**Kick-off: bolt-on centre stand for light motorcycles**

Owners of light bikes that come with only a side stand want to park upright and oil the chain with the rear wheel off the ground. We will sell them a centre stand as an accessory kit: one foot treads it down, and a push on the bike folds it away. We plan 2,000 a year, at a factory cost of no more than €40.

**The bike (fixed)**
- Up to 110 kg, of which about 750 N rests on the stand once the rear wheel is clear.
- The frame has a cross boss 99 mm wide, bored for an M16 bolt. Behind it is a flat underside, 24 mm above the bolt's axis and no wider than the boss. Two of the bike's own M8 screws come down through this face, 76 mm apart and 124 mm behind the bolt.
- On the stand, that face must sit 320 to 330 mm above the ground.

**In use**
- Carry 2,000 N on the feet without yielding: people sit on parked bikes.
- Loaded feet may slip on the road (take friction as 0.5). The stand's mounting must not turn on the frame.
- Feet at least 200 mm apart, centre to centre.
- No more than 700 N on the tread to raise the bike.
- Stay down without the rider having to secure it, and fold fully by itself once the feet leave the ground.
- Folded, hang no more than 150 mm below the frame's face, and be held up with three times the moment of its own weight, so that potholes don't drop it.

**General**
- Mass of the kit up to 4.5 kg.
- Rain, road salt, mud and chain oil. No routine greasing.
- The owner fits it with ordinary spanners.

Processes and suppliers are open.

The designer's answer:

## What the bike and the road ask

I size for 2,300 N on the feet, 15% above the 2,000 N asked. Three cases matter:

- **Parked:** 1,150 N up each leg.
- **Slipping feet:** friction adds 2,300 × 0.5 = 1,150 N along the ground, 302 mm below the bolt. That is 350 Nm trying to turn the bracket.
- **Treading down:** one boot on one side, with the toes as fulcrum.

Heights and angles below are taken with the frame's face level and the stand on its down stop.

## Where to put the pivot

The stand needs a bracket, and the M16 bolt could serve as its pivot. But a stand that stays down by itself has its feet well ahead of the pivot, here by 97 mm. With the pivot on the bolt, the parked load would turn the bracket with 2,300 × 0.097 = 220 Nm all the time.

I put the pivot 94 mm behind the bolt and 4 mm below it. The front of the soles then stands almost under the bolt, and the parked load turns the bracket far less. The slip moment goes to a 10 mm rear bar, tapped for the bike's two M8 screws: 350 / 0.124 = 2.8 kN on the pair.

| Choice | Taken | Rejected | Why |
|---|---|---|---|
| Pivot | Own shaft behind the bolt | The mounting bolt | 220 Nm on the bracket whenever parked |
| Staying down | Legs 20° past vertical, on a stop | Latch | One more moving part to pay for, open to mud |
| Return | Extension spring across the pivot | Torsion spring on the pivot | It turns one way only, so it can't hold both ends |
| Legs | One bent tube | Solid 22 mm bar | About 0.9 kg more, which breaks the 4.5 kg limit |
| Plate parts | Laser cut | Blanking dies | A die at, say, €8,000 adds €4 to each stand in the first year |

## Staying down, staying up

With the legs 20° past vertical, the bike must rise about 16 mm before the stand can fold. The load itself keeps the stop shut.

The spring runs from a pin 29 mm straight above the pivot to a lug on the near leg. Pin, pivot and lug line up 15° before the down stop. Past that point the spring pulls the stand down; before it, up. The feet leave the ground about 37° from the stop, well on the folding side.

Folded, the spring pulls 384 N at 26 mm, or 10.0 Nm. The stand's weight, with the spring's share, takes about 3.1 Nm, so the ratio is 3.2. A stand that drops at speed can throw the rider, so I don't go below 3. A spring of 3.2 mm wire on a 17 mm coil would have to reach about 945 MPa for that, 52% of its wire's 1,820 MPa, and I keep below 45%. Heavier wire alone also stiffens the spring and brings the stress back, so the coil is wider too: 3.6 mm wire, 20 mm outside. At the dead point it pulls about 650 N, which puts 780 MPa in the coil, 44% of this wire's 1,770 MPa. Where the shanks leave the coil, 650 N at 8.2 mm bends the wire to about 1,160 MPa, before the factor for the tight bend; the hooks' life must be worked out with the spring maker before release. The lug's hole lies 11 mm out from the leg, so that the coil clears the leg by 2 mm.

The swing is 91°. It ends with the leg tube against a rubber pad under the rear bar.

## A short stop arm and what it costs

A slanting lug under the bracket meets a 10 mm web across the front of the legs' bend, 38.5 mm from the pivot. The stop force is 2,300 × 96.7 / 38.5 = 5.8 kN. A longer arm would lower it but needs a deeper lug and web. Two ears join the pivot directly to the cross plate that carries the lug, so this force closes in a short loop.

The pivot takes 5.4 kN, or 2.7 kN on each of two flanged plastic bushes: 2,700 / (14 × 12) = 16 MPa. They can't rust and can run dry, and the room between them is packed with grease at assembly. The shaft is clamped to the near ear only. The ears stand 59 mm apart over 58 mm of sleeve and flanges, so clamping can't pinch them.

## Legs that take a slipping foot

The hoop is 22 × 3.5 mm tube, splayed 13° a side to put the feet 221 mm apart. Its worst section is where it leaves the web. Parked, all the moment taken as bending gives 146 Nm / 820 mm³ = 178 MPa. With slipping feet it is 283 Nm, or 345 MPa. S355 just holds that if both feet share the load evenly; an uneven share is still to be worked out, and may need a thicker wall; on the same sum a 3 mm wall would reach 376 MPa.

A 16 mm cross tube ties the legs. It also passes the tread's push to the far leg.

## The tread's leverage

The lower the bike sits when its tyre clears, the harder the tread. With the frame's face at 320 mm, the toes touch 113 mm behind the pivot and the tread is 137 mm behind them. The return spring adds 6.5 Nm, so the foot force is (750 × 113 + 6,500) / 137 = 670 N. With the face at 326 mm it is about 540 N. A lever 57 mm shorter would stand out less behind the leg, but even at 326 mm it would ask for (750 × 97 + 5,700) / 91 = 860 N.

Folded, the lever points up, and the tread's edge stands about 105 mm above the frame's face. That room, and the height at which the tyre clears, must be checked on the bike.

The 14 mm lever is braced from below by a 9 mm rod. Beyond the brace, 700 N on the tread's outer edge gives 38 Nm / 269 mm³ = 140 MPa. The brace itself takes about 2 kN, or 31 MPa. Without it, twist and bending at the lever's root would reach about 450 MPa and yield the rod.

## Made for 2,000 a year

The €40 limit rules out dies for the steel parts, so shapes stay plain: stock thicknesses, saw cuts, and at most one bend per sheet part. Only the bumper needs a mould.

| Pieces | Material | Process and its demands |
|---|---|---|
| Side plates, seat plates, cross plate, ears | S235, 6 mm | Laser cut; the far ear's bore is reamed after welding |
| Rear bar | S235, 35 × 10 | Sawn; drilled and tapped after welding |
| Stop lug, web | S355 flat bar | Sawn with plane mitres; the lug's tip is milled |
| Leg hoop | S355 tube | One draw bend, radius 56 mm; ends milled to the feet |
| Cross tube | S235 tube | Sawn, notched, vented |
| Pivot sleeve | S235 tube | Sawn; reamed to 16 mm after welding |
| Lever, brace | S355 rod | Lever bent in one plane, root milled; brace mitred |
| Feet; tread | S235; S355, 3 mm | Laser cut, one brake bend |
| Spring lug | S235, 4 mm | Laser cut; hole drilled and countersunk both sides |
| Spring pin | S235 | Turned |
| Pivot shaft | 42CrMo4, quenched and tempered to a yield of at least 750 MPa; zinc plated | Turned from hexagon bar; baked after plating against hydrogen cracks |
| Bumper | NBR | Compression moulded, parted through its pegs |

The bracket and the stand are MIG welded and then powder coated, about 80 µm, with bores and threads masked. Bought parts are the spring, bushes, M10 pivot lock nut, and the M16 × 140 bolt with washer and lock nut. The seat plates rise 12 mm beside the frame and are cut back at the front to clear the M16 head.

## Putting it together

1. Weld the bracket: cross plate, stop lug, ears, rear bar, side plates, seat plates, spring pin.
2. Weld the stand: hoop, web, sleeve, cross tube, feet, spring lug, brace, lever, tread.
3. Ream, drill and tap; mask and coat. Snap in the bumper and press in the bushes.
4. Grease the sleeve, set it between the ears and push the shaft in from the far side. Hold the pivot nut in an open spanner and turn the shaft by its head.
5. With the stand folded, hook the spring into the lug and pull it over the pin with a hooked lever, as this takes about 440 N.
6. Run on the mounting bolt, washer and nut for shipping.

## Against the targets

| Target | Verdict |
|---|---|
| 2,000 N on the feet | Met by hand sums at 2,300 N: hoop 178 of 355 MPa, shaft stud about 190 MPa; welds to be proof-tested |
| Bracket doesn't turn when feet slip | **To be tested:** the two M8 screws take 2.8 kN, but the hoop is at 345 of 355 MPa and the pivot load rises to 13 kN, which loads web and bushes hard. It puts the shaft stud at about 460 MPa: untreated C45 would yield at about 340 MPa, the 42CrMo4 holds to at least 750 MPa, which leaves 290 MPa for the pivot nut's preload, so its torque must be set to suit |
| Frame's face at 320–330 mm | Met: 326 mm |
| Feet 200 mm apart | Met: 221 mm |
| 700 N on the tread | Not shown yet: about 670 N for the heaviest bike if its tyre clears with the frame's face at 320 mm, more if it clears lower, and over 700 N below about 318 mm, where the lever must grow; that height and the folded lever's room are still to be checked on the bike |
| Stays down unaided | Met: the bike must rise about 16 mm first |
| Folds by itself | To be tested: 5.7 Nm of spring against about 1.4 Nm of weight as the feet lift |
| Folded depth 150 mm | Met: 132 mm |
| Holding moment 3 times weight | Open: 10.0 / 3.1 = 3.2 times with a nominal spring, but one more than 7% weak falls below 3; the spring's order must guarantee at least 360 N folded |
| 4.5 kg | Met: about 3.9 kg |
| Weather, no greasing | To be tested; the coat will wear at the stop and under the soles, where salt will rust the bare steel, so these faces need zinc under the paint or a wear pad, not chosen so far |
| Ordinary spanners | Met: 24 mm hexagons on the M16 bolt and nut |
| €40 | Not costed; laser and saw cutting, the single hoop and the one-sided lever serve it, but quotes for parts, welding and coating must be added up before release |

design.py (build123d, millimetres) builds the pieces and their assembly, and ends with product, the parts list, where each made piece names the folder of its shop programs. Its other words: bodies: what moves as one, the first standing still; joins: how the copies of a body hold; joints: a tree, each at 0 in the pose drawn; stops: copies that meet at the end of a range; springs: their two ends; order: each copy with the way it comes from, and how far; show: about six seconds of the product at work; stands: false if it is held, hung or bolted down; mounted: what a wall, door or bench holds; bends: pressed aside as the other moves; part_of: the larger machine; posed: set so for the photo, and falls to its stop; carries: the load of its use; yearly: how many are made in a year; spec: the ratings, loads, sizes and flows of such a product; aside: pushed off its place meanwhile.

FILE: design.py
"""Bolt-on motorcycle centre stand: a welded bracket, a welded stand and an over-centre spring."""

from math import cos, radians, sin, tan

from build123d import *


PIVOT_HEIGHT = 298
LEAN = 20  # legs past vertical, on the down stop
TILT = 3
SWING = 91  # from the down stop until the hoop's crown lies 0.6 deep in the bumper

# Bracket; places are measured from the pivot
PLATE = 6
INSIDE = 100  # between the side plates, over a boss of the bike's frame 99 wide
SIDE_LENGTH, SIDE_HEIGHT = 143, 38
SIDE_REAR, SIDE_TOP = 26, 23  # the pivot lies right under the spring pin, so the dead point is 15 degrees off the down stop
SIDE_FRONT, SIDE_BOTTOM = SIDE_REAR - SIDE_LENGTH, SIDE_TOP - SIDE_HEIGHT
BOLT_AT = (SIDE_FRONT + 23, SIDE_TOP - SIDE_HEIGHT / 2)
BOLT_HOLE = 17  # ISO 273 clearance for M16
ACCESS_HOLE = 15  # passes the pivot shaft
SEAT_X, SEAT_LENGTH, SEAT_RISE = -97, 66, 12
SEAT_LAP, SEAT_STEP = 14, (26, 33)  # the front is cut back, so that its weld clears the bolt's head and washer
CROSS_X, CROSS_WIDTH = -71, 50
BAR_X, BAR_Z, BAR_WIDTH, BAR_THICK = 7, 18, 35, 10
FIXING_D, FIXING_SPAN, FIXING_EDGE = 8, 76, 12  # tapped M8: two screws of the bike's hold the rear bar up against the frame
STOP_THICK, STOP_SLOPE, STOP_DROP = 8, 45, 18
STOP_WIDTH, STOP_BLUNT = 50, 1.5  # the tip is milled back to a land
EAR_GAP, EAR_FRONT, EAR_NOSE, EAR_HEEL, EAR_CORNER = 59, -65, 8, 7, 12

# Spring pin: a grooved bar, welded into a seat in the near side plate's top edge, outside the frame's width
PIN_D, PIN_AT = 15, (0, SIDE_TOP + 6)
PIN_LENGTH, PIN_HEAD, PIN_NECK, CHAMFER = 21, 3, 6.5, 0.5
GROOVE_R = (PIN_D - PIN_NECK) / 2
GROOVE_AT = PIN_LENGTH - PIN_HEAD - GROOVE_R

# Pivot: the stand turns in two greased bushes on a shouldered shaft, which a lock nut clamps to the near ear
BORE, BUSH_D, BUSH_LENGTH, BUSH_FLANGE, BUSH_RIM = 14, 16, 12, 22, 1  # flanged plain bush, sizes of ISO 3547, in an H7 seat
SLEEVE_D, SLEEVE_LENGTH = 22, 56
SHAFT_D, SHAFT_LENGTH, SHAFT_FLATS, SHAFT_HEAD, SHAFT_LEAD = 13.9, 87, 17, 7, 0.3  # the head stands outside the far side plate
STUD_D, STUD_PITCH, STUD_LENGTH, STUD_THREAD, STUD_HOLE = 10, 1.5, 19, 16, 10.5  # M10; ISO 273 fine clearance

# Stand; depths are measured from the pivot, down the plane of the legs
TUBE, CROWN = 22, 24
SETBACK = 10  # of the legs behind the pivot
WALL, HOOP_R, SPLAY = 3.5, 56, 13
VENT, DRAIN_AT = 4, 8  # each leg vents and drains through its sole
WEB_THICK, WEB_BELOW = 10, 43
WEB_WIDTH, WEB_MITRE = 55, 25  # the sleeve lies on its mitred top
TIE_DEPTH, TIE_D, TIE_WALL = 187, 16, 2
LUG_DEPTH, LUG_TURN, LUG_HEIGHT, LUG_THICK = 180, 12, 16, 4
LUG_LENGTH, LUG_HOLE, LUG_HOLE_AT, LUG_SINK = 19, 7, 11, 9  # countersunk from both sides for the hook
LEVER_DEPTH, LEVER_D, LEVER_REACH, LEVER_R = 224, 14, 180, 21
BRACE_D, BRACE_DROP, BRACE_REACH = 9, 71, 163
LEVER_OUT, LEVER_STUB, BRACE_OUT, BRACE_TURN = 38, 51, 9, 30
SHEET, SHEET_R = 3, 6
FOOT_WIDTH, FOOT_HEEL, HEEL_R, TOE_ANGLE, TOE_LENGTH = 46, 34, 22, 77, 13
TREAD_FLAT, TREAD_BACK, TREAD_SLOPE, TREAD_ANGLE, TREAD_LIP = 21, 2, 17, 62, 22
TREAD_WIDTH, TREAD_CORNER = 32, 3

# Bumper of 90 Shore A under the rear bar; the crown's return blow squeezes it 3.1 mm at most
BUMPER_LENGTH, BUMPER_WIDTH, BUMPER_THICK, BUMPER_CORNER = 14, 44, 6, 2
PEG_SPAN, PEG_D, PEG_LENGTH, PEG_HOLE, PEG_SINK = 24, 5.6, 7, 6, 14  # two mushroom pegs snap into countersunk holes
BARB_D, BARB_TIP, BARB_LENGTH = 7.4, 4.5, 2.5

# Stand spring, wound to order: close wound, with long shanks and open hooks; it pulls 384 N folded and 650 N at the dead point
WIRE, COIL_D, COILS, COIL_PITCH = 3.6, 20, 28.5, 4.82  # the pitch as fitted
COIL_AT, HOOK_R, SHANK_BEND, SHANK_TURN = 37, 5.4, 4.8, 30
SPRING_RATE, INITIAL_TENSION = 13.6, 165  # N/mm and N
HOOK_SEAT = 0.55  # the lower hook's wire lies this far above the middle of the lug's hole

# Mounting bolt ISO 4017 M16x140, washer ISO 7089, lock nuts ISO 7040
BOLT_D, BOLT_PITCH, BOLT_LENGTH, BOLT_FLATS, BOLT_HEAD, HEX_CHAMFER = 16, 2, 140, 24, 10, 30
NUT_M16, NUT_M10 = (BOLT_D, BOLT_FLATS, 14.8, 19), (STUD_D, 16, 8.4, 11.5)  # thread, flats, hexagon's height, whole height
WASHER_M16 = (17, 30, 3)

BASE = (Align.CENTER, Align.CENTER, Align.MIN)
TOP = (Align.CENTER, Align.CENTER, Align.MAX)
KNEE_Y, KNEE_DEPTH = HOOP_R * cos(radians(SPLAY)), CROWN + HOOP_R * (1 - sin(radians(SPLAY)))  # where the hoop's bend ends
SOLE_DEPTH = (PIVOT_HEIGHT - SHEET - SETBACK * sin(radians(LEAN))) / cos(radians(LEAN))
LEG_END = SOLE_DEPTH + 6  # as bent, before the ends are cut to the feet


def leg_y(depth):
    return KNEE_Y + (depth - KNEE_DEPTH) * tan(radians(SPLAY))


def on_leg(depth, side=-1):
    """A place on a leg's axis, with z up the leg; side -1 is the rider's left."""
    return Pos(0, side * leg_y(depth), -depth) * Rot(side * SPLAY, 0, 0)


def under_leg(side):
    """The place of a foot in the stand."""
    return Pos(0, side * leg_y(SOLE_DEPTH), -SOLE_DEPTH) * Rot(0, -LEAN, 0) * Pos(0, 0, -SHEET)


def crosswise(y):
    """Lays a piece's z across the bike, from y toward the rider's left."""
    return Pos(0, y, 0) * Rot(90, 0, 0)


def pair(x, span, z):
    return [(x, side * span / 2, z) for side in (-1, 1)]


FIXINGS, PEG_HOLES = pair(BAR_WIDTH / 2 - FIXING_EDGE, FIXING_SPAN, BAR_THICK), pair(0, PEG_SPAN, BAR_THICK)
BRACKET = Pos(0, 0, PIVOT_HEIGHT) * Rot(0, TILT, 0)
STAND = Pos(0, 0, PIVOT_HEIGHT) * Rot(0, LEAN, 0) * Pos(SETBACK, 0, 0)
LEVER = STAND * on_leg(LEVER_DEPTH)
TREAD = LEVER * Pos(LEVER_REACH, TREAD_WIDTH / 2 - LEVER_OUT - LEVER_STUB, 0) * Rot(0, -TREAD_SLOPE, 0)

# The land on the stop lug's tip meets the web's face
STOP_Z = SIDE_BOTTOM - STOP_DROP
STOP_X = STOP_Z * tan(radians(LEAN)) - (TUBE / 2 - SETBACK + WEB_THICK - STOP_BLUNT) / cos(radians(LEAN))
STOP_LENGTH = STOP_DROP / sin(radians(STOP_SLOPE))
STOP_SHIFT = STOP_THICK / tan(radians(STOP_SLOPE))
STOP_LAND = Plane.XY.rotated((0, 90 + LEAN - STOP_SLOPE, 0)).offset(-STOP_BLUNT)

# The web's mitre touches the sleeve
WEB_AHEAD = TUBE / 2 - SETBACK + WEB_THICK / 2
WEB_LENGTH = WEB_BELOW - SLEEVE_D / 2 / cos(radians(WEB_MITRE)) + WEB_AHEAD * tan(radians(WEB_MITRE))

# The brace runs from the leg's flank up under the lever
BRACE_ROOT = Vector(0, -BRACE_OUT, -BRACE_DROP)
BRACE_RUN = Vector(BRACE_REACH, -LEVER_OUT, 0) - BRACE_ROOT
BRACE = Plane(BRACE_ROOT, x_dir=BRACE_RUN, z_dir=BRACE_RUN.cross(Vector(1, 0, 0))).location
BRACE_ANGLE = BRACE_RUN.get_angle(Vector(1, 0, 0))
BRACE_LENGTH = BRACE_RUN.length - LEVER_D / 2 / sin(radians(BRACE_ANGLE))
LEG_FLANK = Plane(BRACE.inverse() * Rot(0, 0, BRACE_TURN) * crosswise(-TUBE / 2))

# The spring hooks into the lug's hole and round the pin; its line crosses the pivot during the swing
PIN = BRACKET * Pos(PIN_AT[0], 0, PIN_AT[1]) * crosswise(-INSIDE / 2)
LUG = STAND * on_leg(LUG_DEPTH) * Rot(0, 0, LUG_TURN) * Plane((LUG_THICK / 2, -TUBE / 2, 0), x_dir=(0, -1, 0), z_dir=(-1, 0, 0)).location
SPRING_TOP = (PIN * Pos(0, 0, GROOVE_AT)).position
SPRING_FOOT = (LUG * Pos(LUG_HOLE_AT, HOOK_SEAT, LUG_THICK / 2)).position
PULL = SPRING_TOP - SPRING_FOOT
SPRING = Plane(SPRING_FOOT, x_dir=PULL.cross(Vector(0, 1, 0)), z_dir=PULL).location
FITTED_LENGTH = PULL.length + HOOK_R - WIRE  # inside the hooks
FREE_LENGTH = round(FITTED_LENGTH - COILS * (COIL_PITCH - WIRE))


def side_plate(holes):
    with BuildPart() as plate:
        with BuildSketch():
            with Locations((SIDE_FRONT, SIDE_BOTTOM)):
                Rectangle(SIDE_LENGTH, SIDE_HEIGHT, align=Align.MIN)
            for at, d in holes:
                with Locations(at):
                    Circle(d / 2, mode=Mode.SUBTRACT)
        extrude(amount=PLATE)
    return plate.part


def make_near_side_plate():
    return side_plate([(BOLT_AT, BOLT_HOLE), (PIN_AT, PIN_D)])


def make_far_side_plate():
    return side_plate([(BOLT_AT, BOLT_HOLE), ((0, 0), ACCESS_HOLE)])


def make_seat_plate():
    with BuildPart() as plate:
        with BuildSketch():
            Polygon((0, SEAT_RISE), (0, 0), (SEAT_STEP[0], 0), (SEAT_STEP[1], -SEAT_LAP), (SEAT_LENGTH, -SEAT_LAP), (SEAT_LENGTH, SEAT_RISE), align=None)
        extrude(amount=PLATE)
    return plate.part


def make_cross_plate():
    with BuildPart() as plate:
        Box(CROSS_WIDTH, INSIDE, PLATE, align=BASE)
    return plate.part


def make_rear_bar():
    with BuildPart() as bar:
        Box(BAR_WIDTH, INSIDE, BAR_THICK, align=BASE)
        with Locations(*FIXINGS):
            Hole(FIXING_D / 2)
        with Locations(*PEG_HOLES):
            CounterSinkHole(PEG_HOLE / 2, PEG_SINK / 2, counter_sink_angle=90)
    return bar.part


def ear(hole):
    # Hooks behind the cross plate and carries the rear bar in its notch
    floor, step = SIDE_BOTTOM + PLATE, CROSS_X + CROSS_WIDTH
    with BuildPart() as plate:
        with BuildSketch() as outline:
            Polygon((EAR_FRONT, floor), (step, floor), (step, SIDE_BOTTOM), (EAR_HEEL, SIDE_BOTTOM), (SIDE_REAR, BAR_Z), (BAR_X, BAR_Z),
                    (BAR_X, SIDE_TOP), (step, SIDE_TOP), (EAR_FRONT, floor + EAR_NOSE), align=None)
            fillet(outline.vertices().group_by(Axis.Y)[0].sort_by(Axis.X)[-1], EAR_CORNER)
            Circle(hole / 2, mode=Mode.SUBTRACT)
        extrude(amount=PLATE)
    return plate.part


def make_pivot_ear():
    return ear(BORE)


def make_clamped_ear():
    return ear(STUD_HOLE)


def make_stop_lug():
    """Flat bar along x, mitred at both ends; the origin is the tip as sawn."""
    with BuildPart() as lug:
        with BuildSketch(Plane.XZ):
            Polygon((0, 0), (-STOP_LENGTH, 0), (-STOP_LENGTH - STOP_SHIFT, -STOP_THICK), (-STOP_SHIFT, -STOP_THICK), align=None)
        extrude(amount=STOP_WIDTH / 2, both=True)
        split(bisect_by=STOP_LAND, keep=Keep.BOTTOM)
    return lug.part


def make_spring_pin():
    with BuildPart() as pin:
        Cylinder(PIN_D / 2, PIN_LENGTH, align=BASE)
        chamfer(pin.edges().sort_by(Axis.Z)[-1], CHAMFER)
        with BuildSketch(Plane.XZ):
            with Locations((PIN_D / 2, GROOVE_AT)):
                Circle(GROOVE_R)
        revolve(axis=Axis.Z, mode=Mode.SUBTRACT)
    return pin.part


def make_pivot_shaft():
    """Points along -z from under its head."""
    with BuildPart() as shaft:
        add(hexagon(SHAFT_FLATS, SHAFT_HEAD))
        Cylinder(SHAFT_D / 2, SHAFT_LENGTH, align=TOP)
        chamfer(shaft.edges().sort_by(Axis.Z)[0], SHAFT_LEAD)
        Cylinder(STUD_D / 2, SHAFT_LENGTH + STUD_LENGTH, align=TOP)
        chamfer(shaft.edges().sort_by(Axis.Z)[0], 2 * CHAMFER)
    return shaft.part


def ring(bore, outside, length):
    with BuildPart() as body:
        Cylinder(outside / 2, length, align=BASE)
        Hole(bore / 2)
    return body.part


def make_pivot_sleeve():
    return ring(BUSH_D, SLEEVE_D, SLEEVE_LENGTH)


def make_pivot_bush():
    """The flange stands on z = 0."""
    with BuildPart() as bush:
        Cylinder(BUSH_FLANGE / 2, BUSH_RIM, align=BASE)
        Cylinder(BUSH_D / 2, BUSH_LENGTH - BUSH_RIM, align=TOP)
        Hole(BORE / 2)
    return bush.part


def make_web():
    """Flat bar along x, from its lower end; the hoop lies on z = 0."""
    slant = WEB_THICK / 2 * tan(radians(WEB_MITRE))
    with BuildPart() as web:
        with BuildSketch(Plane.XZ):
            Polygon((0, 0), (WEB_LENGTH - slant, 0), (WEB_LENGTH + slant, WEB_THICK), (0, WEB_THICK), align=None)
        extrude(amount=WEB_WIDTH / 2, both=True)
    return web.part


def make_bumper():
    """A pad below z = 0, and its pegs."""
    with BuildPart() as bumper:
        with BuildSketch():
            RectangleRounded(BUMPER_LENGTH, BUMPER_WIDTH, BUMPER_CORNER)
        extrude(amount=-BUMPER_THICK)
        with Locations(*pair(0, PEG_SPAN, PEG_LENGTH)):
            Cylinder(PEG_D / 2, PEG_LENGTH, align=TOP)
            Cone(BARB_D / 2, BARB_TIP / 2, BARB_LENGTH, align=BASE)
    return bumper.part


def bent_line(start, angle, flange):
    """Draws the inside of a bent sheet: flat from x = start to 0, then the bend and its flange. Gives the flange's tip."""
    flat = Line((start, SHEET), (0, SHEET))
    bend = JernArc(flat @ 1, flat % 1, SHEET_R, angle if start < 0 else -angle)
    return PolarLine(bend @ 1, flange, direction=bend % 1) @ 1


def make_leg_hoop():
    """Both legs, bent from one tube; the ends are cut to lie in the feet."""
    with BuildPart() as hoop:
        with BuildLine(Plane.YZ) as path:
            Line((-leg_y(LEG_END), -LEG_END), (-KNEE_Y, -KNEE_DEPTH))
            ThreePointArc((-KNEE_Y, -KNEE_DEPTH), (0, -CROWN), (KNEE_Y, -KNEE_DEPTH))
            Line((KNEE_Y, -KNEE_DEPTH), (leg_y(LEG_END), -LEG_END))
        with BuildSketch(on_leg(LEG_END)):
            Circle(TUBE / 2)
            Circle(TUBE / 2 - WALL, mode=Mode.SUBTRACT)
        sweep(path=path.wire())
        with BuildSketch(under_leg(1) * Rot(90, 0, 0)):
            with BuildLine():
                toe = bent_line(TUBE, TOE_ANGLE, TUBE)
                Polyline(toe, toe - (TUBE, 0), (-TUBE, -TUBE), (TUBE, -TUBE), (TUBE, SHEET))
            make_face()
        extrude(amount=3 * leg_y(LEG_END), both=True, mode=Mode.SUBTRACT)
    return hoop.part


def leg_at_tie(side):
    return Pos(0, 0, TIE_DEPTH) * on_leg(TIE_DEPTH, side)


def make_cross_tube():
    # Ties the legs; notched at both ends and vented
    with BuildPart() as tie:
        with BuildSketch(Plane.XZ):
            Circle(TIE_D / 2)
            Circle(TIE_D / 2 - TIE_WALL, mode=Mode.SUBTRACT)
        extrude(amount=leg_y(TIE_DEPTH), both=True)
        with Locations(leg_at_tie(-1), leg_at_tie(1)):
            Cylinder(TUBE / 2, 2 * TUBE, mode=Mode.SUBTRACT)
        Cylinder(VENT / 2, TIE_D, align=TOP, mode=Mode.SUBTRACT)
    return tie.part


def make_foot():
    """A round-heeled sole with an upturned toe; the origin lies under the leg."""
    with BuildPart() as foot:
        with BuildSketch(Plane.XZ):
            with BuildLine():
                bent_line(FOOT_HEEL, TOE_ANGLE, TOE_LENGTH)
                offset(amount=SHEET, side=Side.LEFT)
            make_face()
        extrude(amount=FOOT_WIDTH / 2, both=True)
        fillet(foot.edges().filter_by(Axis.Z).group_by(Axis.X)[-1], HEEL_R)
        with Locations((DRAIN_AT, 0)):
            Hole(VENT / 2)
    return foot.part


def make_spring_lug():
    with BuildPart() as lug:
        Box(LUG_LENGTH, LUG_HEIGHT, LUG_THICK, align=(Align.MIN, Align.CENTER, Align.MIN))
        with Locations((LUG_HOLE_AT, 0)):
            Hole(LUG_HOLE / 2)
        chamfer(lug.edges().filter_by(GeomType.CIRCLE), (LUG_SINK - LUG_HOLE) / 2)
    return lug.part


def make_lever():
    """Out from the leg, rearward, and out again under the tread; the origin lies on the leg's axis."""
    with BuildPart() as lever:
        with BuildLine() as path:
            FilletPolyline((0, 0), (0, -LEVER_OUT), (LEVER_REACH, -LEVER_OUT), (LEVER_REACH, -LEVER_OUT - LEVER_STUB), radius=LEVER_R)
        with BuildSketch(Plane.XZ):
            Circle(LEVER_D / 2)
        sweep(path=path.wire())
        Cylinder(TUBE / 2, TUBE, mode=Mode.SUBTRACT)
    return lever.part


def make_brace():
    """Mitred for the lever and for the leg."""
    with BuildPart() as brace:
        with BuildSketch(Plane.YZ):
            Circle(BRACE_D / 2)
        extrude(amount=BRACE_RUN.length, both=True)
        split(bisect_by=Plane.YZ.offset(BRACE_LENGTH).rotated((0, 0, BRACE_ANGLE - 90)), keep=Keep.BOTTOM)
        split(bisect_by=LEG_FLANK)
    return brace.part


def make_tread():
    """Lies face down, with the bend at x = 0."""
    with BuildPart() as tread:
        with BuildSketch(Plane.XZ):
            with BuildLine():
                bent_line(-TREAD_FLAT, TREAD_ANGLE, TREAD_LIP)
                offset(amount=SHEET, side=Side.RIGHT)
            make_face()
        extrude(amount=TREAD_WIDTH / 2, both=True)
        fillet(tread.edges().group_by(SortBy.LENGTH)[0], TREAD_CORNER)
    return tread.part


def make_spring():
    """Along z, from the wire of the lower hook."""
    with BuildPart() as spring:
        with BuildLine() as path:
            coil = Helix(COIL_PITCH, COILS * COIL_PITCH, (COIL_D - WIRE) / 2, center=(0, 0, COIL_AT))
            for end, way, eye in ((0, -1, HOOK_R), (1, 1, PULL.length)):
                root = (coil @ end).rotate(Axis.Z, way * SHANK_TURN) + (0, 0, way * SHANK_BEND)
                shank = Line(root, (-way * HOOK_R, 0, eye))
                Spline(coil @ end, root, tangents=((coil % end) * way, shank % 0))
                TangentArc(shank @ 1, (way * HOOK_R, 0, eye), tangent=shank % 1)
        with BuildSketch(Plane(path.wire() @ 0, z_dir=path.wire() % 0)):
            Circle(WIRE / 2)
        sweep(path=path.wire())
    return spring.part


def hexagon(flats, height):
    with BuildPart() as head:
        with BuildSketch():
            RegularPolygon(flats / 2, 6, major_radius=False)
        extrude(amount=height)
        crown = flats / 2 - CHAMFER
        Cone(crown + height / tan(radians(HEX_CHAMFER)), crown, height, align=BASE, mode=Mode.INTERSECT)
    return head.part


def make_mounting_bolt():
    with BuildPart() as bolt:
        add(hexagon(BOLT_FLATS, BOLT_HEAD))
        Cylinder(BOLT_D / 2, BOLT_LENGTH, align=TOP)
        chamfer(bolt.edges().sort_by(Axis.Z)[0], CHAMFER)
    return bolt.part


def nylon_nut(d, flats, body, height):
    with BuildPart() as nut:
        add(hexagon(flats, body))
        Cylinder(flats / 2 - 2 * CHAMFER, height, align=BASE)
        Hole(d / 2)
    return nut.part


def make_lock_nut():
    return nylon_nut(*NUT_M16)


def make_pivot_nut():
    return nylon_nut(*NUT_M10)


def make_bolt_washer():
    return ring(*WASHER_M16)

if __name__ == "__main__":
    seat, bush, foot = make_seat_plate(), make_pivot_bush(), make_foot()
    outside = INSIDE / 2 + PLATE
    bar = BRACKET * Pos(BAR_X + BAR_WIDTH / 2, 0, BAR_Z)
    sleeve = STAND * Pos(-SETBACK, 0, 0)
    bolt = BRACKET * Pos(BOLT_AT[0], 0, BOLT_AT[1])
    assembly = Compound(children=[
        BRACKET * crosswise(-INSIDE / 2) * make_near_side_plate(),  # Near side plate
        BRACKET * crosswise(outside) * make_far_side_plate(),  # Far side plate
        *[BRACKET * Pos(SEAT_X, 0, SIDE_TOP) * crosswise(y) * seat for y in (-outside, outside + PLATE)],  # Seat plate
        BRACKET * Pos(CROSS_X + CROSS_WIDTH / 2, 0, SIDE_BOTTOM) * make_cross_plate(),  # Cross plate
        bar * make_rear_bar(),  # Rear bar
        BRACKET * crosswise(EAR_GAP / 2 + PLATE) * make_pivot_ear(),  # Pivot ear
        BRACKET * crosswise(-EAR_GAP / 2) * make_clamped_ear(),  # Clamped ear
        BRACKET * Pos(STOP_X, 0, STOP_Z) * Rot(0, STOP_SLOPE, 0) * make_stop_lug(),  # Stop lug
        PIN * make_spring_pin(),  # Spring pin
        bar * make_bumper(),  # Bumper
        STAND * make_leg_hoop(),  # Leg hoop
        STAND * Pos(-TUBE / 2, 0, -WEB_BELOW) * Rot(0, -90, 0) * make_web(),  # Web
        sleeve * crosswise(SLEEVE_LENGTH / 2) * make_pivot_sleeve(),  # Pivot sleeve
        STAND * Pos(0, 0, -TIE_DEPTH) * make_cross_tube(),  # Cross tube
        *[STAND * under_leg(side) * foot for side in (-1, 1)],  # Foot
        LUG * make_spring_lug(),  # Spring lug
        LEVER * make_lever(),  # Lever
        LEVER * BRACE * make_brace(),  # Brace
        TREAD * Pos(TREAD_BACK, 0, LEVER_D / 2 + SHEET) * Rot(180, 0, 0) * make_tread(),  # Tread
        *[sleeve * Rot(0, 0, turn) * crosswise(-SLEEVE_LENGTH / 2) * bush for turn in (0, 180)],  # Pivot bush
        BRACKET * crosswise(SHAFT_LENGTH - EAR_GAP / 2) * Rot(180, 0, 0) * make_pivot_shaft(),  # Pivot shaft
        BRACKET * crosswise(-EAR_GAP / 2 - PLATE) * make_pivot_nut(),  # Pivot nut
        SPRING * make_spring(),  # Spring
        bolt * crosswise(-outside) * Rot(0, 0, 30 + TILT) * make_mounting_bolt(),  # Mounting bolt
        bolt * crosswise(outside + WASHER_M16[2]) * make_bolt_washer(),  # Bolt washer
        bolt * crosswise(outside + WASHER_M16[2]) * Rot(180, 0, 0) * make_lock_nut(),  # Lock nut
    ])

BRACKET_PIECES = ["Near side plate", "Far side plate", "Seat plate", "Cross plate", "Rear bar", "Pivot ear", "Clamped ear", "Stop lug", "Spring pin"]
STAND_PIECES = ["Leg hoop", "Web", "Pivot sleeve", "Cross tube", "Foot", "Spring lug", "Lever", "Brace", "Tread"]
HIGH_YIELD = ["Stop lug", "Leg hoop", "Web", "Lever", "Brace", "Tread"]
BLACK = "black paint"  # powder coat
YELLOW_ZINC = "brass-coloured steel"  # zinc plate with a yellow passivation
MIG_WELDS = {  # the beads stay as welded and are not drawn
    "Cross plate-1": ["Near side plate-1", "Far side plate-1", "Pivot ear-1", "Clamped ear-1", "Stop lug-1"],
    "Rear bar-1": ["Near side plate-1", "Far side plate-1", "Pivot ear-1", "Clamped ear-1"],  # the ears from inside, clear of the tapped holes
    "Near side plate-1": ["Seat plate-1", "Spring pin-1"],
    "Far side plate-1": ["Seat plate-2"],
    "Web-1": ["Pivot sleeve-1", "Leg hoop-1"],  # each from both sides; the sleeve's rear seam fills the valley over the crown
    "Leg hoop-1": ["Cross tube-1", "Foot-1", "Foot-2", "Spring lug-1", "Lever-1", "Brace-1"],
    "Lever-1": ["Brace-1", "Tread-1"],
}


def put(copy, way, travel=60, place=Location()):
    """A step of the order; way is given in the axes of place."""
    return {"put": [copy], "from": list((place * Pos(*way)).position - place.position), "travel": travel}


def lock_nut(d, pitch, body):
    return {"bought": f"nylon-insert lock nut ISO 7040 M{d}, class 8", "material": "steel",
            "threads": [{"male": False, "d": d, "pitch": pitch, "from": [0, 0, 0], "to": [0, 0, body]}]}


product = {
    "name": "Motorcycle centre stand",
    "yearly": 2000,
    "part_of": "motorcycle",
    "stands": False,
    # The bolt clamps the side plates on the frame's boss, and the rear bar is screwed to the frame, so the bracket can turn neither way; the frame is not drawn
    "mounted": ["Near side plate-1", "Far side plate-1", "Rear bar-1"],
    "pieces": {
        **{name: {"folder": name.lower().replace(" ", "_"), "finish": BLACK,
                  "material": "structural steel S355" if name in HIGH_YIELD else "mild steel S235"} for name in BRACKET_PIECES + STAND_PIECES},
        "Pivot shaft": {"folder": "pivot_shaft", "material": "steel 42CrMo4", "finish": "zinc steel",  # quenched and tempered
                        "threads": [{"male": True, "d": STUD_D, "pitch": STUD_PITCH, "from": [0, 0, -SHAFT_LENGTH - STUD_LENGTH],
                                     "to": [0, 0, STUD_THREAD - SHAFT_LENGTH - STUD_LENGTH]}]},
        "Bumper": {"folder": "bumper", "material": "rubber NBR", "finish": "black rubber"},
        "Spring": {"bought": f"stand extension spring with long hooks, wire {WIRE}, outside {COIL_D}, free length {FREE_LENGTH}, {SPRING_RATE} N/mm, initial tension {INITIAL_TENSION} N",
                   "material": "spring steel", "finish": "zinc steel"},  # wire EN 10270-1 DH, galvanised before drawing
        "Pivot bush": {"bought": "flanged plain bush 14 x 16 x 12, flange 22, plastic", "material": "filled pa6 with solid lubricant",
                       "finish": "dark grey plastic", "grams": 1.1},
        "Pivot nut": {**lock_nut(STUD_D, STUD_PITCH, NUT_M10[2]), "finish": "zinc steel"},
        "Mounting bolt": {"bought": "ISO4017 M16x140", "finish": YELLOW_ZINC},
        "Bolt washer": {"bought": "ISO7089 M16", "finish": YELLOW_ZINC},
        "Lock nut": {**lock_nut(BOLT_D, BOLT_PITCH, NUT_M16[2]), "finish": YELLOW_ZINC},
    },
    "bodies": {"bracket": [f"{name}-1" for name in BRACKET_PIECES], "stand": [f"{name}-1" for name in STAND_PIECES] + ["Foot-2", "Pivot bush-1", "Pivot bush-2"]},
    "joins": [[copy, other, "weld"] for copy, others in MIG_WELDS.items() for other in others]
    + [["Bumper-1", "Rear bar-1", "snap"], ["Pivot bush-1", "Pivot sleeve-1", "press"], ["Pivot bush-2", "Pivot sleeve-1", "press"]],
    "joints": [{"name": "fold", "type": "hinge", "on": "bracket", "moves": "stand", "at": [0, 0, PIVOT_HEIGHT], "axis": [0, -1, 0],
                "range": [-TILT, SWING - TILT], "posed": True}],  # let go, the spring pulls it onto the down stop
    "stops": [{"joint": "fold", "at": -TILT, "between": ["Web-1", "Stop lug-1"]},
              {"joint": "fold", "at": SWING - TILT, "between": ["Leg hoop-1", "Bumper-1"]}],
    "bends": [["Bumper-1", "Leg hoop-1"]],
    "springs": [{"copy": "Spring-1", "from": ["stand", list(SPRING_FOOT)], "to": ["bracket", list(SPRING_TOP)]}],
    "order": [
        {"group": "bracket", "steps": [
            {"put": ["Cross plate-1"]},
            put("Stop lug-1", (0, 0, -1)),
            put("Pivot ear-1", (0, 0, 1), place=BRACKET),
            put("Clamped ear-1", (0, 0, 1), place=BRACKET),
            put("Rear bar-1", (0, 0, 1), place=BRACKET),
            put("Near side plate-1", (0, -1, 0)),
            put("Far side plate-1", (0, 1, 0)),
            put("Seat plate-1", (0, -1, 0)),
            put("Seat plate-2", (0, 1, 0)),
            put("Spring pin-1", (0, 0, 1)),
            put("Bumper-1", (0, 0, -1), place=BRACKET),  # after coating
        ]},
        {"group": "stand", "steps": [
            {"put": ["Leg hoop-1"]},
            put("Web-1", (-1, 0, 0), place=STAND),
            put("Pivot sleeve-1", (0, 0, 1), place=STAND),
            put("Cross tube-1", (0, 0, -1), 160, STAND),
            {"put": ["Foot-1", "Foot-2"], "from": [0, 0, -1], "travel": 40},
            put("Spring lug-1", (0, -1, 0)),
            put("Brace-1", (0, -1, 0)),
            put("Lever-1", (0, -1, 0.1), 100, LEVER),
            put("Tread-1", (0, 0, 1)),
            put("Pivot bush-1", (0, -1, 0), 20),  # after coating; the room between the bushes is packed with grease
            put("Pivot bush-2", (0, 1, 0), 20),
        ]},
        {"put": ["@bracket"]},  # both weldments are reamed and coated first
        put("@stand", (0, 0, -1), 80, STAND),
        put("Pivot shaft-1", (0, 1, 0), 120),  # greased
        {**put("Pivot nut-1", (-1, 0, 2), 50), "aside": {"Pivot shaft-1": [0, STUD_LENGTH - PLATE + 1, 0]}},  # held in a spanner, while the shaft is turned
        put("Spring-1", (0, -1, 0)),  # with the stand folded: hooked into the lug, then pulled over the pin's groove
        put("Mounting bolt-1", (0, -1, 0), 160),
        put("Bolt washer-1", (0, 1, 0), 40),
        put("Lock nut-1", (0, 1, 0), 40),  # only run on; it is tightened on the bike
    ],
    "show": [{"move": {"fold": SWING - TILT}, "seconds": 2}, {"move": {"fold": SWING - TILT}, "seconds": 0.5},
             {"move": {"fold": -TILT}, "seconds": 3.5}],
    "carries": [{"on": ["Foot-1", "Foot-2"], "newtons": 2300, "way": [0, 0, 1]}],  # the ground's answer to the bike's weight
    "spec": {"mates": [["Rear bar-1", f"M{FIXING_D}"], ["Rear bar-1", f"holes {FIXING_SPAN}"]],
             "loads": [{"on": "Tread-1", "newtons": 700, "way": [0, 0, -1], "at": list((TREAD * Pos(0, 0, LEVER_D / 2 + SHEET)).position)}]},
}
